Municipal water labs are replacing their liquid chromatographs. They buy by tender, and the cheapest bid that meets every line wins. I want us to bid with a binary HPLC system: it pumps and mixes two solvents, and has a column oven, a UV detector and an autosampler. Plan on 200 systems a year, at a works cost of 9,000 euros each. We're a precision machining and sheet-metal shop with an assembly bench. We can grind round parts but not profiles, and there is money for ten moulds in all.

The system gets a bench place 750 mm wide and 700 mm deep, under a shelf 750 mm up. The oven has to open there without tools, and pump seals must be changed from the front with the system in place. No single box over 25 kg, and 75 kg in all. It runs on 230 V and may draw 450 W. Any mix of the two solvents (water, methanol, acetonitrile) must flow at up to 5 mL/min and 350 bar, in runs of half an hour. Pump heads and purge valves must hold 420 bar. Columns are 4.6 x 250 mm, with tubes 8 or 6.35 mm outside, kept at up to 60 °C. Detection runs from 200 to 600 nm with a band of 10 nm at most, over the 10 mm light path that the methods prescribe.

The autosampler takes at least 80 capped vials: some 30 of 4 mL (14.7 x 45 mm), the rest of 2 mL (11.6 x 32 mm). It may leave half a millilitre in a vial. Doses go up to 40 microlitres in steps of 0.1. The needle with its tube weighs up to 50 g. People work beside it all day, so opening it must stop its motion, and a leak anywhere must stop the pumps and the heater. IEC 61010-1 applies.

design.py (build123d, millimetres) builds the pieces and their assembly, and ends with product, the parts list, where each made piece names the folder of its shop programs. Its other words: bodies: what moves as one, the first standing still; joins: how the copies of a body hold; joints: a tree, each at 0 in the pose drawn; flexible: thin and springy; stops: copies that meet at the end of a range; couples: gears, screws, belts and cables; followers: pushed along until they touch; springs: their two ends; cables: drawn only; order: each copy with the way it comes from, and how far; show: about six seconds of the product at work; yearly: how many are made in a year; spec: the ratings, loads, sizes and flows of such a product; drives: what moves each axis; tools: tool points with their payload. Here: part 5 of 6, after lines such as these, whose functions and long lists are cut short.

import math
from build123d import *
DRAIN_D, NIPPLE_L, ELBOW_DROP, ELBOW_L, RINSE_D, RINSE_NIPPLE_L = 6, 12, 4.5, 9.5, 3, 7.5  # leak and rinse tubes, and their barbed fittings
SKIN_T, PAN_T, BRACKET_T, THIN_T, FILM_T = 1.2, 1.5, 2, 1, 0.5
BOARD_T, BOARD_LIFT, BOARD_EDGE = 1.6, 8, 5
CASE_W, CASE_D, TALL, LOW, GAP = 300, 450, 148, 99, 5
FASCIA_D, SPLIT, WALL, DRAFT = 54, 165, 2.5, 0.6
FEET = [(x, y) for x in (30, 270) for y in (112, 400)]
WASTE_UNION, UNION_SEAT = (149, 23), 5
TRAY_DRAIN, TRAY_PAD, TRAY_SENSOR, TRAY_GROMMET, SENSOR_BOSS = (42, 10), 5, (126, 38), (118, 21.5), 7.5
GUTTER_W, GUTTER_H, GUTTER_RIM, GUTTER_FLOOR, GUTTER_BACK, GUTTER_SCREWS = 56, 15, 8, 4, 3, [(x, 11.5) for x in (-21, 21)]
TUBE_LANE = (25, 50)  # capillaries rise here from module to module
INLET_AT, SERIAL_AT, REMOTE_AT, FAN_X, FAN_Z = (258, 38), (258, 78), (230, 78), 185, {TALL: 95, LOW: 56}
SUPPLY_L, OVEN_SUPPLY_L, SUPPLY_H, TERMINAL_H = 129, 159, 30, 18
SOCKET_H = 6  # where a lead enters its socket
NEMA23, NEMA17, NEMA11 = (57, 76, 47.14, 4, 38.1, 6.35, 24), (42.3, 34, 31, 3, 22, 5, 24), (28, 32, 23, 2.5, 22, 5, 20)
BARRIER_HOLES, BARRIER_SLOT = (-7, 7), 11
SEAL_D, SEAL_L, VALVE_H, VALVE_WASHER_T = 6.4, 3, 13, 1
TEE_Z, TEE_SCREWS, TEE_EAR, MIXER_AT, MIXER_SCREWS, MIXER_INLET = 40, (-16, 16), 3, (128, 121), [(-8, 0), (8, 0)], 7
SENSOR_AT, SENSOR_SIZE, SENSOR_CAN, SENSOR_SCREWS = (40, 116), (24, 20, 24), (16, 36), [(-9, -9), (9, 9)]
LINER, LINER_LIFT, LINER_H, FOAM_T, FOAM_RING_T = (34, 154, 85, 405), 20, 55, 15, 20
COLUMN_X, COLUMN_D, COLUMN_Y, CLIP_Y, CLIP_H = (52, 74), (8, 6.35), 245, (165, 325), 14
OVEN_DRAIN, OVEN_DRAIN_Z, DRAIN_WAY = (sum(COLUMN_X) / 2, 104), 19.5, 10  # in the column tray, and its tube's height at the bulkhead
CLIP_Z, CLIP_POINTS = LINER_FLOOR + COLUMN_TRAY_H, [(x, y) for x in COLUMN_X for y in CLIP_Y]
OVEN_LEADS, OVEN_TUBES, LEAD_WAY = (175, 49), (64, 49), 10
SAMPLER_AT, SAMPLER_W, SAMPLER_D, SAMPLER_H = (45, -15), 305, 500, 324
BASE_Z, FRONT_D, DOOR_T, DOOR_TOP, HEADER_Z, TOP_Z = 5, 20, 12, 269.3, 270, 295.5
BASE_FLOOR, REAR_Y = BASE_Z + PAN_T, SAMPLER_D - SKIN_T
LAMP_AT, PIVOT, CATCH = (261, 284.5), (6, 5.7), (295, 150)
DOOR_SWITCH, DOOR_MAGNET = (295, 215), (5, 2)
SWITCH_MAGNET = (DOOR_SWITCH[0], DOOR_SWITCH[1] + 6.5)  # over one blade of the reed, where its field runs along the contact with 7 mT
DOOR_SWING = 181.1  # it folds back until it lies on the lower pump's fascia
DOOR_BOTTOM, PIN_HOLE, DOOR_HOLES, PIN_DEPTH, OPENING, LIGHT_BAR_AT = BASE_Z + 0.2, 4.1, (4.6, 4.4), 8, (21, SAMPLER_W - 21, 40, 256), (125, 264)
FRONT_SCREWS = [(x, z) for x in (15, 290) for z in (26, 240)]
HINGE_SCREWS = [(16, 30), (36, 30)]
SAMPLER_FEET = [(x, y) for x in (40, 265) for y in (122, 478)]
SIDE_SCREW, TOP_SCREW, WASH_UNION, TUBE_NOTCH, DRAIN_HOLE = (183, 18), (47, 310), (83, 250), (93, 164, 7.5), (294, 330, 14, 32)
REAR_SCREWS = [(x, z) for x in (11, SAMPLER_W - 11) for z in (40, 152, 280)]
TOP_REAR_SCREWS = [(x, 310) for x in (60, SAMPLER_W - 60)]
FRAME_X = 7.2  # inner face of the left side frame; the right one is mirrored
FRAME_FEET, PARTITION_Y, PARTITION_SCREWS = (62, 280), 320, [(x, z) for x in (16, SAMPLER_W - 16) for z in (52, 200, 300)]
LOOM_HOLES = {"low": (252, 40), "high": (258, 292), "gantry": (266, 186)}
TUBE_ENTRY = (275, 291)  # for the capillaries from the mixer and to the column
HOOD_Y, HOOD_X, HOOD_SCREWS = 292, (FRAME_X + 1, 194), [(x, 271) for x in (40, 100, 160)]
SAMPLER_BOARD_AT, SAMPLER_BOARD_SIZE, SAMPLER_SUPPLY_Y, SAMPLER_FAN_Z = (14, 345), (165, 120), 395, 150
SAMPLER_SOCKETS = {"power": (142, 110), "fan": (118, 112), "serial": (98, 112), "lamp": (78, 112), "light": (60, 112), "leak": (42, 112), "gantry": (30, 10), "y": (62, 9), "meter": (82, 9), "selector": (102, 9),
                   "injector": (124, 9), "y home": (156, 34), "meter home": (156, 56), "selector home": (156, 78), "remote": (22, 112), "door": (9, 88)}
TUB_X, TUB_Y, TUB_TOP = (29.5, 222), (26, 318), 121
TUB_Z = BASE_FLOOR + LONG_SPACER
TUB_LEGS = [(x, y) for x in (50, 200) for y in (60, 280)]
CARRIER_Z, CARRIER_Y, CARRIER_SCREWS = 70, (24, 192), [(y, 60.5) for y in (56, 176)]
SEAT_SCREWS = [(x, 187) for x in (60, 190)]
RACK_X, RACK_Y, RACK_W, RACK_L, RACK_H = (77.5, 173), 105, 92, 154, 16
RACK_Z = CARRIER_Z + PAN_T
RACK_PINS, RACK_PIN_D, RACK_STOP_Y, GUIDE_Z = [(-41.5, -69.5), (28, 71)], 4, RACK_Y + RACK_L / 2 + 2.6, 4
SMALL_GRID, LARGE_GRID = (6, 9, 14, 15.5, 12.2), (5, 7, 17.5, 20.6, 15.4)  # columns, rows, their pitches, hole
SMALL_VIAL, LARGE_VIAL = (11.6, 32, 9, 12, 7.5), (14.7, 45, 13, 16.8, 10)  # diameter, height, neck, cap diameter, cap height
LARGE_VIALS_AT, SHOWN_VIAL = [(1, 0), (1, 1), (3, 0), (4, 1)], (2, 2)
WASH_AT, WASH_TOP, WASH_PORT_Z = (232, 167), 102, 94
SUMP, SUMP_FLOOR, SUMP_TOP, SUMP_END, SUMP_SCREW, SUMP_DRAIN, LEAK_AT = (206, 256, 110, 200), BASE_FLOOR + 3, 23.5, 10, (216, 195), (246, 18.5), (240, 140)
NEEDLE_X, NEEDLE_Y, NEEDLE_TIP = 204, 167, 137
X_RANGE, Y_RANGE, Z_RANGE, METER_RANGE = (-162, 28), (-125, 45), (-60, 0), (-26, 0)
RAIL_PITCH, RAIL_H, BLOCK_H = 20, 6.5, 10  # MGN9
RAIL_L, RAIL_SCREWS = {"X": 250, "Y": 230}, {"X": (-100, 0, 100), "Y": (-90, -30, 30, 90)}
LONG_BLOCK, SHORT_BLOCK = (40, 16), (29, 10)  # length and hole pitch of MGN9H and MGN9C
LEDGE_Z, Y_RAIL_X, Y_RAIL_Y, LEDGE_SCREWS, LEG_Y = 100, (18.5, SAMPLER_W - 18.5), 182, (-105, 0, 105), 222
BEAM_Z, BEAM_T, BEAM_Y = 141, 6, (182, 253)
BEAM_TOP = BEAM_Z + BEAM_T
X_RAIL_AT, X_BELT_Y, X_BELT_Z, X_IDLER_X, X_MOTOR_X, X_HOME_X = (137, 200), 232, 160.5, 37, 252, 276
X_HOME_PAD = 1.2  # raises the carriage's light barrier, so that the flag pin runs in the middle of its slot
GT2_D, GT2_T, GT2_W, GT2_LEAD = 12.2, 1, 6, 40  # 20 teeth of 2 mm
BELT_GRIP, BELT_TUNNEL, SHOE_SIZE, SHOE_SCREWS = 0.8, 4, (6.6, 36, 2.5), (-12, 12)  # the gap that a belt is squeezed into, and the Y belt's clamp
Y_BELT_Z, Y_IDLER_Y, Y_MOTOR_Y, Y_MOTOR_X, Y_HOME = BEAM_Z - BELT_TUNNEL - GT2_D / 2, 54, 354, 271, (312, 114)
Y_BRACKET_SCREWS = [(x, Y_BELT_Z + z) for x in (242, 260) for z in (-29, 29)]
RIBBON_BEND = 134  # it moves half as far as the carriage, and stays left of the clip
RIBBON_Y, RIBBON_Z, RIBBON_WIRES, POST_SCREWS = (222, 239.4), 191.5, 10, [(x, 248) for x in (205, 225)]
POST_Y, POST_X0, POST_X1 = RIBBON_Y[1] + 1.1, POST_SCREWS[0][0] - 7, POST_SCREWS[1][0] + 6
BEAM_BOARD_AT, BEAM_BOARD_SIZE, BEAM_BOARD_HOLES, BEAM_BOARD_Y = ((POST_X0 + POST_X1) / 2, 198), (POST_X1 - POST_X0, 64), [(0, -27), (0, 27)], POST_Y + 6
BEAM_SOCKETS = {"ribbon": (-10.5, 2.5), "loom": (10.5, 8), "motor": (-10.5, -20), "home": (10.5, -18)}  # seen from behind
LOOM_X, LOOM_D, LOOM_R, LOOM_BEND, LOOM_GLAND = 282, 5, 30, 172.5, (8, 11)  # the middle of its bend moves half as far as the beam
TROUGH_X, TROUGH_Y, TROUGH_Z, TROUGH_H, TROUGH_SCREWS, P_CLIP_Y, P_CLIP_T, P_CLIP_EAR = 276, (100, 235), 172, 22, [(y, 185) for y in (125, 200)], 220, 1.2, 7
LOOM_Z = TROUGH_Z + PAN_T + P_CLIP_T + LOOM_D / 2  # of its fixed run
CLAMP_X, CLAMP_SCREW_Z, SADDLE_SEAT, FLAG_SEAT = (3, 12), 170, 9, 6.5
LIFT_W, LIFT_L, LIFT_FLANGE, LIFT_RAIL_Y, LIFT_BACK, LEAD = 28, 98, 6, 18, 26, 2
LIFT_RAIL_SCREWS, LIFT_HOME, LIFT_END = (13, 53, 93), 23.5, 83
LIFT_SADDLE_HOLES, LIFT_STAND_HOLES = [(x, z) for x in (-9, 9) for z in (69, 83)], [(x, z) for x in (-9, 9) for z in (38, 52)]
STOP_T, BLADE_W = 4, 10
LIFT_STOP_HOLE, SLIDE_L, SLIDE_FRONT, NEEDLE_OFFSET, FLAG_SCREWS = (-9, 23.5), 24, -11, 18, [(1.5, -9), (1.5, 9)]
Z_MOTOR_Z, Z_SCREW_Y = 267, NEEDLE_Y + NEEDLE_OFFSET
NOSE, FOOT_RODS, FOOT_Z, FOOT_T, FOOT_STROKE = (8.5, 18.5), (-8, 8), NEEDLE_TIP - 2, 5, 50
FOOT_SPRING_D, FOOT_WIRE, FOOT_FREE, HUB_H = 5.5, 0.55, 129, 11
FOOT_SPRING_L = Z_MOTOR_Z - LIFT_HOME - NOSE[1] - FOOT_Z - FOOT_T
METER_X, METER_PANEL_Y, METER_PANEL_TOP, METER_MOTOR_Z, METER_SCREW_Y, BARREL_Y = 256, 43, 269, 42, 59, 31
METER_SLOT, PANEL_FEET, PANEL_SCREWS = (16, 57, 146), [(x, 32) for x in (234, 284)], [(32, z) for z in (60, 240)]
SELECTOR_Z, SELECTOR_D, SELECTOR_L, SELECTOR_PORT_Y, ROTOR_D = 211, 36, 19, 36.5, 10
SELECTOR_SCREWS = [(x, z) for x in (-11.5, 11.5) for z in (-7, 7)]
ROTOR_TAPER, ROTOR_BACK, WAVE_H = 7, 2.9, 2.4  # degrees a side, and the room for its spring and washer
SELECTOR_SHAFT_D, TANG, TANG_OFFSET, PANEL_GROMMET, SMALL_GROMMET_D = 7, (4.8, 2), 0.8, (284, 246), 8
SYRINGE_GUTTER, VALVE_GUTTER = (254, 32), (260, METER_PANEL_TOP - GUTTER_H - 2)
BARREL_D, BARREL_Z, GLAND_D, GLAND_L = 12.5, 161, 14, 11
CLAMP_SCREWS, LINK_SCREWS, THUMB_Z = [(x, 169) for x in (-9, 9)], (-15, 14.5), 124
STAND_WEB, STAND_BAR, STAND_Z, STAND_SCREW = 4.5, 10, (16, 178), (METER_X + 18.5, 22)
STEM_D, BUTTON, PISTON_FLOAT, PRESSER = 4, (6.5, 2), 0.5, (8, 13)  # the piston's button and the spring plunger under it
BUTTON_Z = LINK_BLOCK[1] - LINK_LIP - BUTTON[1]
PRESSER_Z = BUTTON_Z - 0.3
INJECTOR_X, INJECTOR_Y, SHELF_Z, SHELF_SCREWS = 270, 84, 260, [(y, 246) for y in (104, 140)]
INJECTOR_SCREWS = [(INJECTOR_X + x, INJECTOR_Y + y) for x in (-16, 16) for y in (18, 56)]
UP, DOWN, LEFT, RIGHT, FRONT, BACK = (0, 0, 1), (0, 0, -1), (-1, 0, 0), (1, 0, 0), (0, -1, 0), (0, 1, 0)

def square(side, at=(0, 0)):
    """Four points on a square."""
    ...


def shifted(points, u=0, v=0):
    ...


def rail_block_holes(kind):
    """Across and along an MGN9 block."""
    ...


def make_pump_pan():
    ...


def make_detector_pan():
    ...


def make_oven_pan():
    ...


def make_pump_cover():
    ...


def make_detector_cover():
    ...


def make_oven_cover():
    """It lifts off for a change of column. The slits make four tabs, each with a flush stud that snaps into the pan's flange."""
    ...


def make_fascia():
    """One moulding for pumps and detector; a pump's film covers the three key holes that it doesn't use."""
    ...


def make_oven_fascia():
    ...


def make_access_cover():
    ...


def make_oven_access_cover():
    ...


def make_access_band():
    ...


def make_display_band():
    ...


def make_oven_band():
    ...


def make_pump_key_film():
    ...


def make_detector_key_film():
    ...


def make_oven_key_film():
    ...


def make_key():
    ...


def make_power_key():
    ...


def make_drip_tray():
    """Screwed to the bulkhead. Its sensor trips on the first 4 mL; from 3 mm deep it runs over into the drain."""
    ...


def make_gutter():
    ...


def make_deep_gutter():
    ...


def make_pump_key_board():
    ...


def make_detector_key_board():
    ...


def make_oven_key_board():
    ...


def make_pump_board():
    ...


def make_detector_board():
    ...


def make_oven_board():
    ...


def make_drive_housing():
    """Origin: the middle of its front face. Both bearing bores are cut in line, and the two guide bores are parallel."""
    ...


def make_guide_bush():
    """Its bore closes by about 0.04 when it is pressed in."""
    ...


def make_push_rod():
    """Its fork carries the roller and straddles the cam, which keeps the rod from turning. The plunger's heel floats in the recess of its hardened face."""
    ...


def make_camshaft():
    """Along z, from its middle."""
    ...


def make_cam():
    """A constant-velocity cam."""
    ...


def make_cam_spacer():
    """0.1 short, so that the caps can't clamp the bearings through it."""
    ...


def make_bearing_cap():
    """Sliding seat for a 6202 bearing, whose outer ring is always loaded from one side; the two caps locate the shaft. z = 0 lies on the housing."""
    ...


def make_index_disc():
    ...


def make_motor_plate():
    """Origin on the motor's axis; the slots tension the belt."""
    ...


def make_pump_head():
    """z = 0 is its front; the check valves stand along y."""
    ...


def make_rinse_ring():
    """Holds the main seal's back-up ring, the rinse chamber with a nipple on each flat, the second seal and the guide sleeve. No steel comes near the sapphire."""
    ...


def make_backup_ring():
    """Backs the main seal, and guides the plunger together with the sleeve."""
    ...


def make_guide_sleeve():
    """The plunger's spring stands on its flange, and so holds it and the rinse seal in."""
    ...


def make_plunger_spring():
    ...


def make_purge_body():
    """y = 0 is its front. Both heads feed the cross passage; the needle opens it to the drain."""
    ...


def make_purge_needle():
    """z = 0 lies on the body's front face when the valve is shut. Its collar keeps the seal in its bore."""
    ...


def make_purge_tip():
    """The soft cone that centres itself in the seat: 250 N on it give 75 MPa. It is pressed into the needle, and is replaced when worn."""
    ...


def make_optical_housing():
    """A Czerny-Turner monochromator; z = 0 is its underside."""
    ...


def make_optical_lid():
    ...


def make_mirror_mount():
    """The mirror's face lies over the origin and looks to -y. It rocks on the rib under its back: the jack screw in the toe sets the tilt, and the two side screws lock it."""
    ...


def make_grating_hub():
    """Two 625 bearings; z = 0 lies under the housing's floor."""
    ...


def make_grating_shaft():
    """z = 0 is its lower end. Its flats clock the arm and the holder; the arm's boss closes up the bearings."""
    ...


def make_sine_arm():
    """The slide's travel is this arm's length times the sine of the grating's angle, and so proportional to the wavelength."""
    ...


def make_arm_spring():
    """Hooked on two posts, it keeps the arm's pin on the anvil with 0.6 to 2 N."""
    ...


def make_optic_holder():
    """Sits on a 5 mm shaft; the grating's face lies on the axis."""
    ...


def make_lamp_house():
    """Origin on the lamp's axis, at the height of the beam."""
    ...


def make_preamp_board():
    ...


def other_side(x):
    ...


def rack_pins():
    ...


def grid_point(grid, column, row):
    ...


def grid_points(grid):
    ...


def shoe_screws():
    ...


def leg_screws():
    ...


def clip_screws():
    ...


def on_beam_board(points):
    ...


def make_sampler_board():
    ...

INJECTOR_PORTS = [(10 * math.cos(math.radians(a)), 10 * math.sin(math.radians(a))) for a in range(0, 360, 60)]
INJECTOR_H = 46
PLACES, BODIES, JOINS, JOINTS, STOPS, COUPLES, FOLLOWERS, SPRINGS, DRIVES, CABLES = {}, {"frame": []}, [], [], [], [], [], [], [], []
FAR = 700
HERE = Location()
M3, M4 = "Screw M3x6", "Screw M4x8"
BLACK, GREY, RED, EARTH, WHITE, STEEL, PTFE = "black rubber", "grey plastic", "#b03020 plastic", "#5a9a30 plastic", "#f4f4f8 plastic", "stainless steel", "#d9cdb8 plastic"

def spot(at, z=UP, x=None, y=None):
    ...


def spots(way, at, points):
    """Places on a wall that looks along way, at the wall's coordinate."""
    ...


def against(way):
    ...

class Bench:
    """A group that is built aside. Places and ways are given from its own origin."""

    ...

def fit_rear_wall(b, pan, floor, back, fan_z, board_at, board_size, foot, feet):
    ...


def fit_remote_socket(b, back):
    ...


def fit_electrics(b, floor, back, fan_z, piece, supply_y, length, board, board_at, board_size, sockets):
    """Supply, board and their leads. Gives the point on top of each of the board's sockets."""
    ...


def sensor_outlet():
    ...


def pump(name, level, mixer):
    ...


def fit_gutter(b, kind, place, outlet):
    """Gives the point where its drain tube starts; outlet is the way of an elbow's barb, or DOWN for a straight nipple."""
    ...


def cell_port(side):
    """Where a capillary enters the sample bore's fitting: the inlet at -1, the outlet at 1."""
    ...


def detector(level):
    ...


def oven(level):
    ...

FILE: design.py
def lift(b, name, place, slide, at, span, home=None):
    """Column, lead-screw stepper, rail, slide and home sensor; the slide stands at that distance from the motor, which is its home if no other is given."""
    g, screw = b.aside(f"{name} lift", place), f"{name} screw"
    g.put("Lift column")
    stator, turning, nut = g.unit(HERE, ("Lift stator", None), ("Lift screw", screw), ("Lift nut", name, Pos(0, 0, at - SLIDE_L / 2)), way=DOWN)
    g.screws("Cap screw M2.5x10", UP, LIFT_FLANGE, square(NEMA11[2]))
    middle = LIFT_RAIL_SCREWS[1]
    g.unit(spot((0, LIFT_RAIL_Y, middle), FRONT), ("Lift rail", None), ("Lift block", name, Pos(0, at - middle, 0)))
    g.screws("Cap screw M3x8", BACK, LIFT_BACK - 3.5, [(0, z) for z in LIFT_RAIL_SCREWS])
    g.slide = g.put(slide, Pos(0, 0, at), body=name)
    g.screws("Cap screw M3x16", FRONT, LIFT_RAIL_Y - BLOCK_H - 13, shifted(rail_block_holes(SHORT_BLOCK), 0, at), body=name)
    g.barrier((-LIFT_W / 2, (LIFT_RAIL_Y + LIFT_BACK) / 2, home or at), LEFT, FRONT)
    g.put("Home flag", Pos(0, 0, at) * Rot(0, 180, 0), body=name)
    g.screws(M3, LEFT, -12 - THIN_T, shifted(FLAG_SCREWS, 0, at), body=name)
    rising = g.way(UP)[2] or 1
    g.joint(name, "slide", g.body, (0, 0, at), (0, 0, rising), span)
    g.joint(screw, "hinge", g.body, (0, 0, 0), UP)
    COUPLES.append({"follows": screw, "drive": name, "ratio": -rising * 360 / LEAD, "between": [turning, nut], "unit": True})
    DRIVES.append({"joint": name, "by": [stator, turning], "rated": 45, "peak": 65, "speed": 30})
    return g


def fit_lift_stop(g, at):
    g.put("Lift stop", *spots(FRONT, LIFT_RAIL_Y, [at]), way=FRONT)
    g.screws("Screw M3x8", FRONT, LIFT_RAIL_Y - STOP_T, [at])


def idler(b, name, place, way, spacer_piece, screw):
    """place: the idler's outer end, with z toward the wall that it stands on."""
    b.put(spacer_piece, place * Pos(0, 0, 9), way=way, travel=40)
    _, wheel = b.unit(place, ("Idler sleeve", None), ("Idler wheel", name), way=way, travel=40)
    b.put(screw, place * Rot(180, 0, 0), way=way, travel=40)
    b.joint(name, "hinge", b.body, tuple(place.position), against(way) if way == LEFT else way)
    return wheel

def side_wall(b, side):
    """A side frame with its Y rail."""
    g, x = b.aside(("left wall", "right wall")[side]), Y_RAIL_X[side]
    out, wall = (LEFT, RIGHT)[side], (FRAME_X, other_side(FRAME_X))[side]
    frame = g.put(("Left frame", "Right frame")[side])
    g.put("Standoff M3x6", *spots(out, wall, [TOP_SCREW]), way=against(out), join=(frame, "press"))
    g.nuts(frame, UP, BASE_FLOOR + PAN_T, [((17, other_side(17))[side], y) for y in FRAME_FEET])
    g.nuts(frame, BACK, FRONT_D + PAN_T, FRONT_SCREWS[2 * side:2 * side + 2])
    g.nuts(frame, FRONT, PARTITION_Y - PAN_T, PARTITION_SCREWS[3 * side:3 * side + 3])
    if side:
        g.nuts(frame, out, wall + PAN_T, [(Y_IDLER_Y, Y_BELT_Z)] + [(Y_HOME[0], Y_HOME[1] + z) for z in BARRIER_HOLES])
    m = g.aside("ledge", Pos(x, Y_RAIL_Y, LEDGE_Z) * Rot(0, 0, 180 * side))
    ledge = m.put("Rail ledge")
    m.nuts(ledge, DOWN, -BRACKET_T, [(0, y) for y in RAIL_SCREWS["Y"]])
    m.nuts(ledge, RIGHT, FRAME_X - Y_RAIL_X[0] + BRACKET_T, [(y, -12) for y in LEDGE_SCREWS])
    g.take(m, way=against(out))
    g.screws(M3, out, wall + out[0] * PAN_T, [(Y_RAIL_Y + y, LEDGE_Z - 12) for y in LEDGE_SCREWS])
    fit_rail(g, "Y", Pos(x, Y_RAIL_Y, LEDGE_Z), "beam", LEG_Y - Y_RAIL_Y)
    return g, frame


def fit_rail(b, axis, place, body, at):
    rail_copy, runner = b.unit(place, (f"{axis} rail", None), (f"{axis} block", body, Pos(0, at, 0)))
    b.put("Cap screw M3x8", *[place * Pos(0, y, 3) for y in RAIL_SCREWS[axis]], **({"aside": {runner: [0, -at, 0]}} if axis == "Y" else {}))  # a Y block is slid off its screw
    b.put("Rail stop", *[place * Pos(0, s * (RAIL_L[axis] / 2 - 5), 3) for s in (-1, 1)], join=(rail_copy, "press"))


def fit_vial_foot(z):
    """In the needle lift's coordinates, which point down."""
    name, sole = "vial foot", Z_MOTOR_Z - FOOT_Z
    at = lambda x, up: (x, -NEEDLE_OFFSET, sole - up)
    rods = z.put("Foot rod", *[spot(at(x, 0.5), DOWN) for x in FOOT_RODS], way=DOWN, body=name)
    springs = z.put("Foot spring", *[spot(at(x, FOOT_T), DOWN) for x in FOOT_RODS], way=UP, body=name)
    foot = z.put("Vial foot", spot(at(0, 0), DOWN), way=UP, body=name)
    JOINS.extend([rod, foot, "glue"] for rod in rods)  # retaining compound
    SPRINGS.extend({"copy": spring, "from": ["needle", z.point(at(x, FOOT_T + FOOT_SPRING_L))], "to": [name, z.point(at(x, FOOT_T))]} for spring, x in zip(springs, FOOT_RODS))
    z.joint(name, "slide", "needle", at(0, 0), DOWN, (0, FOOT_STROKE))  # a cap pushes it up, by 45 at most; its springs would close at 53
    FOLLOWERS.append({"joint": name, "between": [foot, "Large deck-1", f"Small cap-{grid_points(SMALL_GRID).index(grid_point(SMALL_GRID, *SHOWN_VIAL)) + 1}", "Wash well-1"], "toward": -1})
    STOPS.append({"joint": name, "at": 0, "between": [rods[0], z.slide]})


def gantry(b):
    """Beam, carriage and needle. Gives the leg that grips the Y belt."""
    legs = b.put("Beam leg", *[Pos(x, LEG_Y, LEDGE_Z + BLOCK_H) for x in Y_RAIL_X], body="beam")
    b.put("Flag pin", spot((Y_RAIL_X[1], LEG_Y + 8, Y_HOME[1]), BACK), way=BACK, travel=16, body="beam", join=(legs[1], "press"))
    g = b.aside("beam", body="beam")
    g.put("Beam", Pos(0, 0, BEAM_Z))
    fit_rail(g, "X", Pos(*X_RAIL_AT, BEAM_TOP) * Rot(0, 0, -90), "carriage", NEEDLE_X - X_RAIL_AT[0])
    g.barrier((X_HOME_X, X_RAIL_AT[1], BEAM_TOP + X_HOME_PAD), UP, LEFT)
    stator, turning = g.unit(Pos(X_MOTOR_X, X_BELT_Y, BEAM_Z), ("Belt stator", None), ("Belt rotor", "carriage rotor"), way=DOWN)
    g.screws("Cap screw M3x10", UP, BEAM_TOP, square(NEMA17[2], (X_MOTOR_X, X_BELT_Y)))
    wheel = g.pulley("Belt pulley", "Set screw M3x4", Pos(X_MOTOR_X, X_BELT_Y, X_BELT_Z - 10.5), UP, NEMA17[5] / 2 - 0.5, "carriage rotor")
    free = idler(g, "carriage idler", spot((X_IDLER_X, X_BELT_Y, X_BELT_Z + 4.5), DOWN), UP, "X idler spacer", "Cap screw M3x25")
    band = g.put("X belt", Pos(X_IDLER_X, X_BELT_Y, X_BELT_Z), in_place="wound")  # laid over the flanges with the motor slid in; its teeth are left off
    c, top = g.aside("carriage", body="carriage"), BEAM_TOP + BLOCK_H
    saddle = c.put("Saddle", Pos(NEEDLE_X, X_RAIL_AT[1], top))
    c.put("Flag pin", spot((NEEDLE_X + LIFT_W / 2 - FLAG_SEAT, X_RAIL_AT[1], BEAM_TOP + X_HOME_PAD + BARRIER_SLOT), RIGHT), way=RIGHT, join=(saddle, "press"))
    g.take(c)
    g.screws("Cap screw M3x12", UP, top + SADDLE_SEAT, [(NEEDLE_X + v, X_RAIL_AT[1] + u) for u, v in rail_block_holes(LONG_BLOCK)], body="carriage")
    grip = (NEEDLE_X + sum(CLAMP_X) / 2, X_BELT_Y - GT2_D / 2 - GT2_T, CLAMP_SCREW_Z)
    clamp = g.put("Belt clamp", Pos(*grip), body="carriage")
    g.screws("Screw M3x8", BACK, grip[1] + 4, [(grip[0], grip[2])], body="carriage")
    z = lift(c, "needle", spot((NEEDLE_X, Z_SCREW_Y, Z_MOTOR_Z), DOWN, LEFT), "Needle slide", LIFT_HOME, Z_RANGE)
    z.put("Needle", spot((0, -NEEDLE_OFFSET, LIFT_HOME + NOSE[0]), DOWN), way=DOWN, body="needle")
    z.put("Steel fitting", spot((0, -NEEDLE_OFFSET, LIFT_HOME + NOSE[0] - HUB_H), DOWN), way=DOWN, body="needle")
    fit_vial_foot(z)
    g.take(z, way=FRONT)
    g.screws("Cap screw M3x12", BACK, Z_SCREW_Y + LIFT_BACK + 6, [(NEEDLE_X + x, Z_MOTOR_Z - at) for x, at in LIFT_SADDLE_HOLES], body="carriage")
    g.put("Ribbon clip", Pos(NEEDLE_X + LIFT_W / 2, 0, 0), way=RIGHT, body="carriage")
    g.screws(M3, RIGHT, NEEDLE_X + LIFT_W / 2 + PAN_T, clip_screws(), body="carriage")
    m = g.aside("post")
    m.put("Standoff M3x6", *spots(BACK, POST_Y, on_beam_board(BEAM_BOARD_HOLES)), way=FRONT, join=(m.put("Ribbon post"), "press"))
    g.take(m)
    g.screws(M3, UP, BEAM_TOP + PAN_T, POST_SCREWS)
    g.put("Beam board", spot((BEAM_BOARD_AT[0], BEAM_BOARD_Y, BEAM_BOARD_AT[1]), BACK, LEFT), way=BACK)
    g.screws(M3, BACK, BEAM_BOARD_Y + BOARD_T, on_beam_board(BEAM_BOARD_HOLES))
    b.take(g)
    b.screws("Cap screw M3x40", UP, BEAM_TOP, leg_screws(), body="beam")
    b.joint("beam", "slide", "frame", (SAMPLER_W / 2, LEG_Y, BEAM_Z), BACK, Y_RANGE)
    b.joint("carriage", "slide", "beam", (NEEDLE_X, X_RAIL_AT[1], top), RIGHT, X_RANGE)
    b.joint("carriage rotor", "hinge", "beam", (X_MOTOR_X, X_BELT_Y, BEAM_Z), UP)
    COUPLES.append({"follows": "carriage rotor", "drive": "carriage", "ratio": 360 / GT2_LEAD, "between": [wheel, clamp], "belt": band})
    COUPLES.append({"follows": "carriage idler", "drive": "carriage rotor", "between": [free, wheel], "belt": band})
    DRIVES.append({"joint": "carriage", "by": [stator, turning], "rated": 28, "peak": 42, "speed": 150})
    return legs[1]


def fit_loom(b):
    """The gantry's loom is gripped on the beam by a gland and in its trough by a clip, and rolls between the two; all that the beam carries is plugged into the beam's board."""
    g, wall, gland = b.aside("trough"), other_side(FRAME_X), [(LOOM_X, LOOM_Z + 2 * LOOM_R)]
    trough, clip = g.put("Loom trough"), [(LOOM_X + P_CLIP_EAR, P_CLIP_Y)]
    g.nuts(trough, LEFT, wall - PAN_T, TROUGH_SCREWS)
    g.nuts(trough, DOWN, TROUGH_Z, clip)
    g.put("Loom clip", Pos(LOOM_X, P_CLIP_Y, TROUGH_Z + PAN_T))
    g.screws(M3, UP, TROUGH_Z + PAN_T + 2 * P_CLIP_T, clip)
    b.take(g)
    b.screws(M3, RIGHT, wall + PAN_T, TROUGH_SCREWS)
    b.put("Loom gland", *spots(BACK, POST_Y + PAN_T, gland), way=BACK, travel=12, body="beam")
    b.put("Gland nut", *spots(FRONT, POST_Y, gland), way=FRONT, travel=12, body="beam")


def metering_pump(b):
    drive = lift(b, "metering", Pos(METER_X, METER_SCREW_Y, METER_MOTOR_Z), "Meter slide", LIFT_END, METER_RANGE)
    fit_lift_stop(drive, LIFT_STOP_HOLE)
    drive.put("Lift stand", Pos(-METER_X, -METER_SCREW_Y, -METER_MOTOR_Z), way=RIGHT)
    drive.screws("Cap screw M3x12", BACK, LIFT_BACK + 6, LIFT_STAND_HOLES)
    g, centre = b.aside("syringe panel"), lambda y: spot((METER_X, y, SELECTOR_Z), FRONT)
    panel = g.put("Syringe panel")
    g.nuts(panel, BACK, METER_PANEL_Y + PAN_T, shifted(GUTTER_SCREWS, *SYRINGE_GUTTER))
    g.nuts(panel, FRONT, METER_PANEL_Y, shifted(GUTTER_SCREWS, *VALVE_GUTTER))
    g.nuts(panel, UP, BASE_FLOOR + PAN_T, PANEL_FEET)
    g.nuts(panel, LEFT, other_side(FRAME_X + PAN_T), PANEL_SCREWS)
    g.put("Small grommet", *spots(BACK, METER_PANEL_Y, [PANEL_GROMMET]), way=BACK, travel=20)
    motor, shaft = g.unit(centre(METER_PANEL_Y + PAN_T), ("Selector motor", None), ("Selector shaft", "selector"), way=BACK)
    g.put("Selector dog", centre(METER_PANEL_Y), way=FRONT, body="selector")
    g.put("Wave spring", centre(METER_PANEL_Y), way=FRONT)
    g.put("Thrust washer", centre(METER_PANEL_Y - WAVE_H), way=FRONT)
    g.put("Selector rotor", centre(METER_PANEL_Y), way=FRONT, body="selector")
    g.put("Selector body", centre(METER_PANEL_Y), way=FRONT)
    g.screws("Cap screw M3x25", FRONT, METER_PANEL_Y - SELECTOR_L, shifted(SELECTOR_SCREWS, METER_X, SELECTOR_Z))
    for way in (LEFT, UP, RIGHT):
        g.put("PEEK fitting", spot((METER_X + way[0] * SELECTOR_D / 2, SELECTOR_PORT_Y, SELECTOR_Z + way[2] * SELECTOR_D / 2), way), path=[tuple(6.2 * v for v in way), (0, -FAR, 0)])
    g.take(drive, way=BACK)
    g.screws("Screw M3x8", FRONT, METER_PANEL_Y, [STAND_SCREW])
    g.put("Barrel clamp", Pos(METER_X, BARREL_Y, BARREL_Z), way=FRONT)
    g.screws("Screw M3x12", FRONT, METER_PANEL_Y - 4, shifted(CLAMP_SCREWS, METER_X))
    s = g.aside("barrel", Pos(METER_X, BARREL_Y, BARREL_Z))
    s.put("Barrel")
    s.put("Plunger seal", spot((0, 0, 2.5 - GLAND_L + SEAL_L), DOWN), way=DOWN)
    s.put("Gland", way=DOWN)
    s.put("Barrel collar", Pos(0, 0, SELECTOR_Z - SELECTOR_D / 2 - BARREL_Z - 1.5))
    g.take(s, path=[(0, 0, -8), (0, -FAR, 0)])
    below_syringe = fit_gutter(g, "Gutter", Pos(SYRINGE_GUTTER[0], METER_PANEL_Y, SYRINGE_GUTTER[1]), BACK)
    below_valve = fit_gutter(g, "Deep gutter", Pos(VALVE_GUTTER[0], METER_PANEL_Y + PAN_T, VALVE_GUTTER[1]) * Rot(0, 0, 180), DOWN)
    b.cable(DRAIN_D, PTFE, below_syringe, ((below_syringe[0][0], SUMP[2] + 8, SUMP_TOP + 3.5), BACK))
    b.cable(DRAIN_D, PTFE, below_valve, ((231, 52, 208), DOWN), ((229, 51, 70), DOWN), ((226.5, 82, 32), (0, 1, -0.3)), ((226, SUMP[2] + 8, SUMP_TOP + 3.5), BACK))
    b.take(g)
    b.screws(M3, DOWN, BASE_Z, PANEL_FEET)
    b.screws(M3, RIGHT, other_side(FRAME_X - PAN_T), PANEL_SCREWS)
    face, middle = METER_SCREW_Y + SLIDE_FRONT, METER_MOTOR_Z + LIFT_END
    b.put("Plunger link", Pos(METER_X, face, middle), way=FRONT, body="metering")
    b.screws("Screw M3x8", FRONT, face - 3, [(METER_X, middle + z) for z in LINK_SCREWS], body="metering")
    b.put("Metering piston", Pos(METER_X, BARREL_Y, BUTTON_Z), path=[(0, 0, -75), (0, -FAR, 0)], body="metering")
    b.put("Spring plunger", Pos(METER_X, BARREL_Y, PRESSER_Z), path=[(0, 0, -20), (0, -FAR, 0)], body="metering")
    b.put("Thumb screw", spot((METER_X, BARREL_Y - PRESSER[0] / 2 - 5.5, THUMB_Z), FRONT), way=FRONT, body="metering")
    b.joint("selector", "hinge", "frame", (METER_X, METER_PANEL_Y, SELECTOR_Z), BACK, (0, 180))
    DRIVES.append({"joint": "selector", "by": [motor, shaft], "rated": 0.4, "peak": 0.6, "speed": 240})  # the gear passes 80 %


def racks(b, seat_copy):
    for x, deck, vials in ((RACK_X[0], "Small deck", {"Small": grid_points(SMALL_GRID)}),
                           (RACK_X[1], "Large deck", {"Small": [grid_point(LARGE_GRID, 0, 0)], "Large": [grid_point(LARGE_GRID, *at) for at in LARGE_VIALS_AT]})):
        g = b.aside(deck.lower(), Pos(x, RACK_Y, RACK_Z))
        floor = g.put("Rack floor", join=(seat_copy, "rests"))
        d = g.aside("deck")
        top = d.put(deck, join=(floor, "weld"))  # TIG tacks along both skirts
        d.put(deck.replace("deck", "guide"), way=DOWN, join=(top, "weld"))
        g.take(d)
        for kind, points in vials.items():
            g.put(f"{kind} vial", *spots(UP, THIN_T, points), join=(floor, "rests"))
            g.put(f"{kind} cap", *spots(UP, THIN_T + {"Small": SMALL_VIAL, "Large": LARGE_VIAL}[kind][1], points))
        b.take(g, path=[(0, 0, 13), (0, -FAR, 0)])


def sampler_shell(b):
    g = b.aside("front")
    frame = g.put("Front frame")
    g.put("Header strip", way=FRONT, join=(frame, "glue"))
    g.put("Ready lamp", *spots(FRONT, 7.4, [LAMP_AT]), way=BACK, join=(frame, "glue"))
    g.put("Light strip", *spots(BACK, DOOR_T + WALL, [LIGHT_BAR_AT]), way=BACK, join=(frame, "glue"))
    catch = g.put("Door magnet", *spots(BACK, DOOR_T, [CATCH]), way=FRONT, join=(frame, "glue"))  # the pair holds with 5 N
    g.put("Door switch", *spots(BACK, DOOR_T + WALL, [DOOR_SWITCH]), way=BACK, join=(frame, "glue"))
    g.put("Door pin", Pos(*PIVOT, HEADER_Z - PIN_DEPTH), way=DOWN, join=(frame, "glue"))
    b.take(g, way=FRONT)
    b.screws("Screw M3x8", FRONT, DOOR_T + 3.5, FRONT_SCREWS)
    g = b.aside("door", body="door")
    door = g.put("Door")
    pane = g.put("Pane", way=FRONT, join=(door, "glue"))
    g.put("Upper strip", way=FRONT, join=(pane, "glue"))
    g.put("Lower strip", way=FRONT, join=(pane, "glue"))
    keeper, _ = g.put("Door magnet", *spots(FRONT, DOOR_T, [CATCH, SWITCH_MAGNET]), way=BACK, join=(door, "glue"))
    b.take(g, path=[(0, 0, -9), (0, -FAR, 0)])
    g = b.aside("hinge")
    plate = g.put("Hinge plate")
    g.put("Standoff M3x8", Pos(*PIVOT, BASE_Z - BRACKET_T), way=DOWN, join=(plate, "press"))  # the door's lower pin
    b.take(g, way=DOWN)
    b.screws(M3, DOWN, BASE_Z - BRACKET_T, HINGE_SCREWS)
    b.joint("door", "hinge", "frame", (*PIVOT, HEADER_Z), DOWN, (0, DOOR_SWING), holds_by=[catch, keeper])
    STOPS.extend({"joint": "door", "at": at, "between": [door, other]} for at, other in ((0, frame), (DOOR_SWING, "Fascia-1")))
    b.put("Left panel", path=[(0, 8, 0), (-FAR, 0, 0)])
    g = b.aside("right panel")
    g.put("Right panel")
    g.put("Bulkhead union", *spots(RIGHT, SAMPLER_W, [WASH_UNION]), way=RIGHT)
    g.put("Thin nut M6", *spots(LEFT, other_side(SKIN_T), [WASH_UNION]), way=LEFT)
    b.take(g, way=RIGHT)
    b.put("Top cover")
    for way, x in ((LEFT, 0), (RIGHT, SAMPLER_W)):
        b.screws(M3, way, x, [SIDE_SCREW])
        b.screws("Nylon screw M3x6", way, x, [TOP_SCREW])
    b.put("Lock washer M3", *spots(BACK, SAMPLER_D, REAR_SCREWS + TOP_REAR_SCREWS), way=BACK, travel=12)  # their teeth earth the panels through their coat
    b.screws(M3, BACK, SAMPLER_D + 0.4, REAR_SCREWS + TOP_REAR_SCREWS)


def injector_ports():
    """0 from the mixer, 1 to the column, 2 and 5 the loop, 3 from the needle, 4 to the metering pump."""
    return [(INJECTOR_X + u, INJECTOR_Y - 33, SHELF_Z + INJECTOR_H / 2 + v) for u, v in INJECTOR_PORTS]


def sampler_leads(b, plug, leak_lead):
    low, high, loom = [(lambda dx, dz, way=BACK, at=at: ((at[0] + dx, PARTITION_Y + 1, at[1] + dz), way)) for at in LOOM_HOLES.values()]
    into = lambda name: (plug[name], DOWN)
    b.cable(4, BLACK, ((Y_MOTOR_X - NEMA17[1] + 3, Y_MOTOR_Y, Y_BELT_Z + NEMA17[0] / 2 + 4), UP), ((190, 352, 172), LEFT), into("y"))
    b.cable(3, BLACK, ((METER_X, METER_SCREW_Y + 18, METER_MOTOR_Z - NEMA11[1] + 3), BACK), ((266, 110, 22), (0, 1, 0.2)), ((262, 240, 36), BACK), low(0, -3.5), ((215, 340, 52), LEFT), ((125, 346, 62), LEFT), into("meter"))
    b.cable(2, GREY, ((METER_X - 25, METER_SCREW_Y + 22, METER_MOTOR_Z + LIFT_END - 3.5), DOWN), ((METER_X - 25, METER_SCREW_Y + 22, 100), DOWN), ((250, 140, 60), BACK), low(-3, 2), ((215, 352, 60), (-1, 0.6, 0)), into("meter home"))
    b.cable(2, GREY, ((other_side(FRAME_X) - 12, Y_HOME[0], Y_HOME[1] - 3.5), DOWN), ((268, 305, 80), (-0.3, -0.3, -1)), ((255, 304, 50), (0, 0.3, -1)), low(3, 2), ((225, 350, 56), (-1, 0.5, 0)), into("y home"))
    b.cable(2, GREY, leak_lead, ((246, 150, 36), (0.3, 1, 0.2)), ((250, 250, 44.5), BACK), low(0, 4.5), ((200, 345, 80), (-1, 0.6, 0)), into("leak"))
    # The selector's leads climb in front of the valve shelf and run back over it, clear of the gantry's loom.
    b.cable(3, BLACK, ((METER_X, METER_PANEL_Y + PAN_T + 42, SELECTOR_Z + 12.5), UP), ((270, 87, 247), (1, 0, 0.3)), ((283, 87, 250), (1, 0, 0.1)), ((294.3, 87, 262), UP), ((294.3, 100, 274), BACK), ((294.3, 160, 274), BACK),
            high(3, -2.5), ((200, 365, 260), (-1, 0, -1)), into("selector"))
    b.cable(2, GREY, ((METER_X, METER_PANEL_Y + PAN_T + 15, SELECTOR_Z + 14), BACK), ((266, 84, 232), (0.6, 1, 0.6)), ((284, 92, 249), (1, 0, 0.4)), ((294, 92, 260), UP), ((294, 102, 269), BACK), ((294, 160, 269), BACK),
            ((280, 250, 284), (-0.3, 1, 0.2)), high(0.5, 0.6), ((205, 385, 255), (-1, 0.3, -1)), into("selector home"))
    b.cable(4, BLACK, ((INJECTOR_X, INJECTOR_Y + 66, SHELF_Z + 32), BACK), high(-3, -2), ((210, 352, 250), (-0.6, 0, -1)), into("injector"))
    for u, finish in ((-0.7, RED), (0.7, BLACK)):
        pin = lambda name: ((plug[name][0] + 1.8 * u, *plug[name][1:]), DOWN)
        b.cable(1.2, finish, ((DOOR_SWITCH[0] - u, DOOR_T + WALL + 2, DOOR_SWITCH[1] - 11), DOWN), ((301, 19, 190 + u), (0.3, 1, -0.3)), ((301.5, 40, 190 + u), BACK), ((301.5, PARTITION_Y + 4, 190 + u), BACK),
                ((200, 420, 130 + u), (-1, 0.3, -0.4)), ((plug["door"][0], plug["door"][1] + 1.8 * u, plug["door"][2]), DOWN))
        b.cable(1.2, finish, ((LAMP_AT[0] + 1.8 * u, 11.4, LAMP_AT[1]), BACK), ((288 + u, 45, 312), BACK), ((288 + u, 250, 312), BACK), high(3 + u, 3), ((190, 400 + u, 270), (-1, 0.5, -1)), pin("lamp"))
        b.cable(1.2, finish, ((LIGHT_BAR_AT[0] + 90, DOOR_T + WALL + 2, LIGHT_BAR_AT[1] - 2 * u), (1, 0.6, 0)), ((240 + u, 30, 296), UP), ((250 + u, 60, 316), BACK), ((252 + u, 250, 312), BACK), high(u - 2, 3.5),
                ((170, 400 + u, 280), (-1, 0.5, -1)), pin("light"))
    # The gantry's loom, 12 cores of high-flex cable, rolls in its trough at the right, and the carriage's ribbon in a loop that stands on edge.
    clip, bend, upper, mouth = NEEDLE_X + LIFT_W / 2 + PAN_T, (RIBBON_Y[1] - RIBBON_Y[0]) / 2, LOOM_Z + 2 * LOOM_R, BEAM_BOARD_Y + BOARD_T + SOCKET_H
    socket = {name: (x, mouth, z) for name, (x, z) in zip(BEAM_SOCKETS, on_beam_board(BEAM_SOCKETS.values()))}
    b.cable(LOOM_D, GREY, (socket["loom"], BACK, "beam"), ((219, mouth + 15, 213), (1, 0, 0.45), "beam"), ((LOOM_X - 15, mouth + 15, upper - 4), (1, 0, 0.35), "beam"), ((LOOM_X, POST_Y + PAN_T + LOOM_GLAND[1], upper), FRONT, "beam"),
            ((LOOM_X, POST_Y - 5, upper), FRONT, "beam"), ((LOOM_X, LOOM_BEND - LOOM_R, LOOM_Z + LOOM_R), DOWN), ((LOOM_X, LOOM_BEND, LOOM_Z), BACK), ((LOOM_X, TROUGH_Y[1], LOOM_Z), BACK), loom(0, 0),
            ((235, 362, 198), (-1, 0.3, 0)), ((150, 366, 180), (-1, 0, -0.6)), into("gantry"))
    b.cable(3, BLACK, ((X_MOTOR_X, X_BELT_Y + NEMA17[0] / 2 + 4, BEAM_Z - NEMA17[1] + 3), BACK, "beam"), ((X_MOTOR_X - 2, 268, 122), UP, "beam"), ((230, 267, 166), (-0.4, 0, 1), "beam"), (socket["motor"], FRONT, "beam"))
    b.cable(2, GREY, ((X_HOME_X, X_RAIL_AT[1] + 3.5, BEAM_TOP + X_HOME_PAD + BARRIER_SLOT + 2), BACK, "beam"), ((262, 252, 156), (-1, 0.7, 0), "beam"), ((222, 262, 158), (-1, 0.1, 0.4), "beam"), ((206, 264, 173), (-0.4, 0, 1), "beam"),
            (socket["home"], FRONT, "beam"))
    for n in range(RIBBON_WIRES):  # from the top: four wires run on to the needle motor, three to its barrier, and three are spare
        z, r = RIBBON_Z + 2 * (RIBBON_WIRES - 1 - n), 7 + 2 * n
        down = ((clip + r, RIBBON_Y[0], z + r), DOWN)
        motor = [((NEEDLE_X + 2 * n - 3, Z_SCREW_Y + NEMA11[0] / 2 + 4, Z_MOTOR_Z + NEMA11[1] - 3), BACK), ((NEEDLE_X + 2 * n - 3, RIBBON_Y[0], 262), DOWN), down]
        barrier = [((NEEDLE_X + 16 + 2 * n, Z_SCREW_Y + 25.5, Z_MOTOR_Z - LIFT_HOME), BACK), down]
        first = (motor if n < 4 else barrier if n < 7 else []) + [((clip, RIBBON_Y[0], z), LEFT)]
        b.cable(2, WHITE, *[(*p, "carriage") for p in first], ((RIBBON_BEND, RIBBON_Y[0], z), LEFT, "beam"), ((RIBBON_BEND - bend, RIBBON_Y[0] + bend, z), BACK, "beam"), ((RIBBON_BEND, RIBBON_Y[1], z), RIGHT, "beam"),
                ((POST_X1, RIBBON_Y[1], z), RIGHT, "beam"), ((POST_X1 + 10, mouth - 2, z), BACK, "beam"), ((POST_X1 + 2, mouth + 8, z), LEFT, "beam"), ((socket["ribbon"][0], mouth, z), FRONT, "beam"))
    # Tubes: needle to injection valve (20 microlitres), loop (50), valve to selector by a buffer coil (250), wash liquid, selector's waste, and the overflows of wash well and leak tray.
    ports, arm = injector_ports(), SELECTOR_D / 2 + 8
    b.cable(1.6, PTFE, ((NEEDLE_X, NEEDLE_Y, Z_MOTOR_Z - LIFT_HOME - NOSE[0] + HUB_H + 7), UP, "needle"), ((NEEDLE_X, 160, 285), (-0.2, -0.2, 1), "carriage"), ((150, 150, 311), LEFT), ((90, 105, 311), FRONT), ((150, 50, 306), RIGHT),
            ((248, 43, 284), RIGHT), (ports[3], BACK))
    b.cable(1.6, STEEL, (ports[2], FRONT), ((258, 36, 302), UP), ((276, 34, 308), RIGHT), ((293, 36, 290), DOWN), ((286, 35, 274), LEFT), (ports[5], BACK))
    coil = [((205 + 15 * math.cos(a), 29 + 0.7 * a, 292 + 15 * math.sin(a)), (-math.sin(a), 0, math.cos(a))) for a in (k * math.pi / 2 for k in range(8))]
    b.cable(2, PTFE, ((METER_X - arm, SELECTOR_PORT_Y, SELECTOR_Z), (-1, 0, 0.4)), ((226.5, 34, 226), UP), ((235, 34, 254), UP), *coil, ((254, 41, 274), RIGHT), (ports[4], BACK))
    (x, z), drain = PANEL_GROMMET, DRAIN_HOLE[0] + 4
    b.cable(1.6, PTFE, ((METER_X, SELECTOR_PORT_Y, SELECTOR_Z + arm), UP), ((268, 32, 250), RIGHT), ((x, METER_PANEL_Y - 2, z + 1.1), BACK), ((283, 70, z + 2), BACK), ((SAMPLER_W - 9, *WASH_UNION), RIGHT),
            ((SAMPLER_W + UNION_SEAT, *WASH_UNION), RIGHT))
    b.cable(2, PTFE, ((METER_X + arm, SELECTOR_PORT_Y, SELECTOR_Z), RIGHT), ((291, 34, 222), UP), ((286, 32, 238), (-0.3, 0.3, 1)), ((x, METER_PANEL_Y - 2, z - 1.1), BACK), ((x, METER_PANEL_Y + 4, z - 1.1), BACK),
            ((280, 55, 232), (-0.3, 0, -1)), ((276.5, 48, 200), DOWN), ((276.5, 48, 85), DOWN), ((277, 110, 44), (0, 1, -0.2)), ((278, 270, 26), BACK), ((SAMPLER_W, drain, 24), RIGHT))
    b.cable(2, PTFE, ((WASH_AT[0], WASH_AT[1] + 17, WASH_PORT_Z), BACK), ((272, 280, 44), (0.5, 1, -0.4)), ((SAMPLER_W, drain + 6, 27), RIGHT))
    b.cable(DRAIN_D, PTFE, ((SUMP_DRAIN[0], SUMP[3] + NIPPLE_L, SUMP_DRAIN[1]), BACK), ((266, 288, 18), (0.6, 1, 0)), ((SAMPLER_W, drain + 7, 17.5), RIGHT))

def sampler():
    b = Bench("sampler", Pos(*SAMPLER_AT, 0))
    base = b.put("Sampler base")
    for way, x in ((RIGHT, SKIN_T + PAN_T), (LEFT, other_side(SKIN_T + PAN_T))):
        b.nuts(base, way, x, [SIDE_SCREW])
    b.nuts(base, FRONT, REAR_Y - PAN_T, REAR_SCREWS + TOP_REAR_SCREWS)
    b.nuts(base, DOWN, BASE_Z, TUB_LEGS)
    b.nuts(base, UP, BASE_FLOOR, HINGE_SCREWS)
    fit_rear_wall(b, base, BASE_FLOOR, REAR_Y, SAMPLER_FAN_Z, SAMPLER_BOARD_AT, SAMPLER_BOARD_SIZE, "Low foot", SAMPLER_FEET)
    fit_remote_socket(b, REAR_Y)
    plug = fit_electrics(b, BASE_FLOOR, REAR_Y, SAMPLER_FAN_Z, "Supply", SAMPLER_SUPPLY_Y, SUPPLY_L, "Sampler board", SAMPLER_BOARD_AT, SAMPLER_BOARD_SIZE, SAMPLER_SOCKETS)
    b.put("Long spacer", *spots(UP, BASE_FLOOR, TUB_LEGS))
    g = b.aside("leak tray")
    g.put("Leak tray")
    leak_lead = g.leak_sensor((*LEAK_AT, SUMP_FLOOR + SENSOR_BOSS), FRONT)
    g.put("Drain nipple", *spots(BACK, SUMP[3], [SUMP_DRAIN]), way=BACK)
    b.take(g)
    b.screws("Screw M3x8", DOWN, BASE_Z, [SUMP_SCREW])
    b.put("Tub")
    b.screws(M3, UP, TUB_Z + PAN_T, TUB_LEGS)
    g = b.aside("carrier")
    carrier = g.put("Carrier")
    for way, x in ((RIGHT, TUB_X[0] + 2 * PAN_T), (LEFT, TUB_X[1] - 2 * PAN_T)):
        g.nuts(carrier, way, x, CARRIER_SCREWS)
    g.nuts(carrier, DOWN, CARRIER_Z - PAN_T, SEAT_SCREWS)
    b.take(g)
    for way, x in zip((LEFT, RIGHT), TUB_X):
        b.screws(M3, way, x, CARRIER_SCREWS)
    g = b.aside("seat")
    seat_copy = g.put("Rack seat")
    g.put("Rack pin", *spots(UP, CARRIER_Z, rack_pins()), way=DOWN, join=(seat_copy, "press"))
    g.put("Standoff M3x8", *spots(UP, CARRIER_Z, [(x, RACK_STOP_Y) for x in RACK_X]), way=DOWN, join=(seat_copy, "press"))  # the racks' rear stops
    b.take(g)
    b.screws(M3, UP, RACK_Z, SEAT_SCREWS)
    g = b.aside("wash well", Pos(*WASH_AT, SUMP_TOP))
    g.put("Wash well")
    g.put("PEEK fitting", spot((0, 9, WASH_PORT_Z - SUMP_TOP), BACK), way=BACK)
    b.take(g)
    b.screws("Screw M4x25", DOWN, BASE_Z, [WASH_AT])
    g, frame = side_wall(b, 0)
    g.put("Wall liner", way=LEFT, join=(frame, "glue"))
    g.put("Grommet", *spots(RIGHT, FRAME_X - PAN_T, [TUBE_ENTRY]), way=RIGHT, travel=20)
    b.take(g)
    g, wall = side_wall(b, 1)[0], other_side(FRAME_X)
    g.barrier((wall, *Y_HOME), LEFT, FRONT)
    free = idler(g, "beam idler", spot((wall - 16, Y_IDLER_Y, Y_BELT_Z), RIGHT), LEFT, "Y idler spacer", "Cap screw M3x20")
    b.take(g)
    b.screws(M3, DOWN, BASE_Z, [(x, y) for x in (17, other_side(17)) for y in FRAME_FEET])
    metering_pump(b)
    g = b.aside("partition")
    partition = g.put("Partition")
    g.nuts(partition, BACK, PARTITION_Y + PAN_T, HOOD_SCREWS)
    g.nuts(partition, FRONT, PARTITION_Y, Y_BRACKET_SCREWS)
    g.put("Grommet", *spots(BACK, PARTITION_Y, LOOM_HOLES.values()), way=BACK, travel=20)
    g.put("Y motor bracket", way=BACK)
    g.screws(M3, BACK, PARTITION_Y + PAN_T + BRACKET_T, Y_BRACKET_SCREWS)
    stator, turning = g.unit(spot((Y_MOTOR_X, Y_MOTOR_Y, Y_BELT_Z), RIGHT), ("Belt stator", None), ("Belt rotor", "beam rotor"), way=LEFT)
    g.screws(M3, RIGHT, Y_MOTOR_X + BRACKET_T, square(NEMA17[2], (Y_MOTOR_Y, Y_BELT_Z)))
    wheel = g.pulley("Belt pulley", "Set screw M3x4", spot((Y_RAIL_X[1] - 10.5, Y_MOTOR_Y, Y_BELT_Z), RIGHT), RIGHT, NEMA17[5] / 2 - 0.5, "beam rotor")
    b.take(g)
    b.screws(M3, BACK, PARTITION_Y + PAN_T, PARTITION_SCREWS)
    b.put("Hood")
    b.screws(M3, FRONT, PARTITION_Y - THIN_T, HOOD_SCREWS)
    leg = gantry(b)
    band = b.put("Y belt", spot((Y_RAIL_X[1], Y_IDLER_Y, Y_BELT_Z), RIGHT), in_place="threaded")  # an open length with both ends clamped in the right leg; it is drawn endless
    shoe = BEAM_Z - BELT_TUNNEL + GT2_T
    b.put("Belt shoe", Pos(Y_RAIL_X[1], LEG_Y, shoe), way=FRONT, travel=45, body="beam")
    b.screws("Set screw M3x8", UP, shoe + SHOE_SIZE[2] + 8, shoe_screws(), body="beam")
    fit_loom(b)
    b.joint("beam rotor", "hinge", "frame", (Y_MOTOR_X, Y_MOTOR_Y, Y_BELT_Z), RIGHT)
    COUPLES.append({"follows": "beam rotor", "drive": "beam", "ratio": -360 / GT2_LEAD, "between": [wheel, leg], "belt": band})
    COUPLES.append({"follows": "beam idler", "drive": "beam rotor", "between": [free, wheel], "belt": band})
    DRIVES.append({"joint": "beam", "by": [stator, turning], "rated": 28, "peak": 42, "speed": 150})
    g, centre = b.aside("injection valve"), (INJECTOR_X, INJECTOR_Y, SHELF_Z + INJECTOR_H / 2)
    g.nuts(g.put("Valve shelf"), LEFT, wall - BRACKET_T, SHELF_SCREWS)
    valve = g.unit(Pos(*centre), ("Injection valve", None), ("Injection rotor", "injector"))
    g.screws(M3, DOWN, SHELF_Z - BRACKET_T, INJECTOR_SCREWS)
    b.take(g, path=[(-12, 0, 0), (0, 0, FAR)])
    b.screws(M3, RIGHT, wall + PAN_T, SHELF_SCREWS)
    b.joint("injector", "hinge", "frame", centre, BACK, (0, 60))
    DRIVES.append({"joint": "injector", "by": valve, "rated": 1.5, "peak": 2.5, "speed": 400})
    racks(b, seat_copy)
    sampler_shell(b)
    sampler_leads(b, plug, leak_lead)
    return b


def plumbing(b):
    """Pump A to the mixer, the mixer to the injection valve, the valve to the column, the column to the cell, and the remote lead."""
    within = lambda level: lambda *through: [((x - CASE_W, y, z + GAP + level * (TALL + GAP)), way) for (x, y, z), way in through]
    pump_a, pump_b, optics, heated = map(within, range(4))
    beside = lambda *through: [((x + SAMPLER_AT[0], y + SAMPLER_AT[1], z), way) for (x, y, z), way in through]
    (x, y), slit, (entry_y, entry_z), ports = TUBE_LANE, TALL + GAP / 2, TUBE_ENTRY, injector_ports()
    back = lambda through: [(at, against(way)) for at, way in through[::-1]]

    def crossing(u):
        """From the lane, under the detector, to the front of the injection valve."""
        return (pump_b(((x + u, y + 7, slit), BACK), ((70 + u, 84 - u, slit), (1, 0.8, 0)), ((240, 252 - u, slit), (1, 0.3, 0)), ((CASE_W + 2, entry_y + SAMPLER_AT[1] - u, slit), RIGHT))
                + beside(((0, entry_y - u, entry_z), RIGHT), ((12, entry_y - u, entry_z), RIGHT), ((70, entry_y + u, 318), RIGHT), ((240, entry_y + u, 318), RIGHT), ((270 + u, 245, 318), FRONT), ((270 + u, 60, 318), FRONT)))

    def to_column(u):
        return heated(((x + u, y + u, 16), UP), ((44, 38 + u, OVEN_TUBES[1] - u), RIGHT), ((OVEN_TUBES[0] + u, FASCIA_D - 1, OVEN_TUBES[1]), BACK), ((OVEN_TUBES[0] + u, LINER[2] + 2, OVEN_TUBES[1]), BACK))

    axis = CLIP_Z + CLIP_H
    b.cable(1.6, STEEL, *pump_a((sensor_outlet(), FRONT), ((SENSOR_AT[0] - 1, 21, 122), UP), ((x + 7, 34, 134), (-0.5, 1, 0.4)), ((x - 1, y, TALL - 1), UP)),
            *pump_b(((x - 1, y, 78), UP), ((x + 14, 45.5, 91), RIGHT), ((120, 45.5, 91), RIGHT), ((MIXER_AT[0] + MIXER_INLET, FASCIA_D - 11, MIXER_AT[1] - 15), UP)))
    b.cable(1.6, STEEL, *pump_b(((MIXER_AT[0], FASCIA_D - 29, MIXER_AT[1]), FRONT), ((119, 16, 128), (-1, 0, 0.8)), ((100, 20, 133), LEFT), ((42, 35, 132), (-1, 0.3, 0)), ((x + 2, y, TALL - 3), UP)), *crossing(2),
            *beside(((280, 42, 300), (0.3, 0, -1)), ((282, 42, 288), (-0.2, 0.3, -1)), (ports[0], BACK)))
    b.cable(1.6, STEEL, *beside((ports[1], FRONT), ((272, 42, 303), (-0.3, 0, 1))), *back(crossing(-2)), *optics(((x - 2, y - 1, 16), UP), ((9, y - 2, 44), UP), ((9, y - 2, 100), UP), ((5.5, y - 2, 128), UP), ((14, y - 2, 138), RIGHT), ((x - 2, y - 2, TALL - 2), UP)), *to_column(-2), *heated(((COLUMN_X[0], COLUMN_Y - 136, axis), BACK)))
    b.cable(1.6, STEEL, *heated(((COLUMN_X[0], COLUMN_Y + 136, axis), BACK), ((58, COLUMN_Y + 144, axis + 5), (1, 0, 0.8)), ((OVEN_DRAIN[0], COLUMN_Y + 130, axis + 10), FRONT), ((OVEN_DRAIN[0], COLUMN_Y - 110, axis + 8), FRONT)), *back(to_column(2)),
            *optics(((x + 2, y + 2, TALL - 3), DOWN), ((x + 12, 48, 138), RIGHT), ((80, 42, 138), RIGHT), ((94, 42, 105), DOWN), ((94, 62, 87), BACK), ((94, 92, 87), BACK), (cell_port(-1), RIGHT)))
    # The remote lead joins all five modules: a leak in any of them stops pumps and heater, and the autosampler starts the run.
    ends = [module(((REMOTE_AT[0], CASE_D + 4, REMOTE_AT[1]), BACK))[0] for module in (heated, optics, pump_b, pump_a)] + beside(((REMOTE_AT[0], REAR_Y + 4, REMOTE_AT[1]), BACK))
    for start, end in zip(ends, ends[1:]):
        b.cable(3, BLACK, start, (tuple((Vector(start[0]) + Vector(end[0])) / 2 + Vector(BACK) * (30 + 30 * (end is ends[-1]))), tuple((Vector(end[0]) - Vector(start[0])).normalized())), *back([end]))


def system():
    """The modules are stacked on their feet, and the autosampler is set beside them."""
    b, below = Bench("system", HERE), None
    for module in (lambda: pump("pump A", 0, False), lambda: pump("pump B", 1, True), lambda: detector(2), lambda: oven(3)):
        before = len(PLACES.get("Foot", []))
        g, cover = module()
        JOINS.extend([f"Foot-{before + k + 1}", below, "rests"] for k in range(len(FEET)) if below)
        below = cover
        b.take(g)
    b.take(sampler())
    plumbing(b)
    return b.steps


ORDER = system()


def copies(piece, name):
    return [place * piece for place in PLACES[name]]


if __name__ == "__main__":
    assembly = Compound(children=[
        *copies(make_pump_pan(), "Pump pan"),  # Pump pan
        *copies(make_detector_pan(), "Detector pan"),  # Detector pan
        *copies(make_oven_pan(), "Oven pan"),  # Oven pan
        *copies(make_pump_cover(), "Pump cover"),  # Pump cover
        *copies(make_detector_cover(), "Detector cover"),  # Detector cover
        *copies(make_oven_cover(), "Oven cover"),  # Oven cover
        *copies(make_fascia(), "Fascia"),  # Fascia
        *copies(make_oven_fascia(), "Oven fascia"),  # Oven fascia
        *copies(make_access_cover(), "Access cover"),  # Access cover
        *copies(make_oven_access_cover(), "Oven access cover"),  # Oven access cover
        *copies(make_access_band(), "Access band"),  # Access band
        *copies(make_display_band(), "Display band"),  # Display band
        *copies(make_oven_band(), "Oven band"),  # Oven band
        *copies(make_pump_key_film(), "Pump key film"),  # Pump key film
        *copies(make_detector_key_film(), "Detector key film"),  # Detector key film
        *copies(make_oven_key_film(), "Oven key film"),  # Oven key film
        *copies(make_key(), "Key"),  # Key
        *copies(make_key(), "Light key"),  # Light key
        *copies(make_power_key(), "Power key"),  # Power key
        *copies(make_drip_tray(), "Drip tray"),  # Drip tray
        *copies(make_gutter(), "Gutter"),  # Gutter
        *copies(make_deep_gutter(), "Deep gutter"),  # Deep gutter
        *copies(make_pump_key_board(), "Pump key board"),  # Pump key board
        *copies(make_detector_key_board(), "Detector key board"),  # Detector key board
        *copies(make_oven_key_board(), "Oven key board"),  # Oven key board
        *copies(make_pump_board(), "Pump board"),  # Pump board
        *copies(make_detector_board(), "Detector board"),  # Detector board
        *copies(make_oven_board(), "Oven board"),  # Oven board
        *copies(make_preamp_board(), "Preamp board"),  # Preamp board
        *copies(make_sampler_board(), "Sampler board"),  # Sampler board
        *copies(make_drive_housing(), "Drive housing"),  # Drive housing
        *copies(make_guide_bush(), "Guide bush"),  # Guide bush
        *copies(make_push_rod(), "Push rod"),  # Push rod
        *copies(make_camshaft(), "Camshaft"),  # Camshaft
        *copies(make_cam(), "Cam"),  # Cam
        *copies(make_cam_spacer(), "Cam spacer"),  # Cam spacer
        *copies(make_bearing_cap(), "Bearing cap"),  # Bearing cap
        *copies(make_index_disc(), "Index disc"),  # Index disc
        *copies(make_motor_plate(), "Motor plate"),  # Motor plate
        *copies(make_pump_head(), "Pump head"),  # Pump head
        *copies(make_rinse_ring(), "Rinse ring"),  # Rinse ring
        *copies(make_backup_ring(), "Backup ring"),  # Backup ring
        *copies(make_guide_sleeve(), "Guide sleeve"),  # Guide sleeve
        *copies(make_plunger_spring(), "Plunger spring"),  # Plunger spring
        *copies(make_purge_body(), "Purge body"),  # Purge body
        *copies(make_purge_needle(), "Purge needle"),  # Purge needle
        *copies(make_purge_tip(), "Purge tip"),  # Purge tip
        *copies(make_optical_housing(), "Optical housing"),  # Optical housing
        *copies(make_optical_lid(), "Optical lid"),  # Optical lid
        *copies(make_mirror_mount(), "Mirror mount"),  # Mirror mount
        *copies(make_grating_hub(), "Grating hub"),  # Grating hub
        *copies(make_grating_shaft(), "Grating shaft"),  # Grating shaft
        *copies(make_sine_arm(), "Sine arm"),  # Sine arm
        *copies(make_arm_spring(), "Arm spring"),  # Arm spring
        *copies(make_optic_holder(), "Optic holder"),  # Optic holder
        *copies(make_lamp_house(), "Lamp house"),  # Lamp house
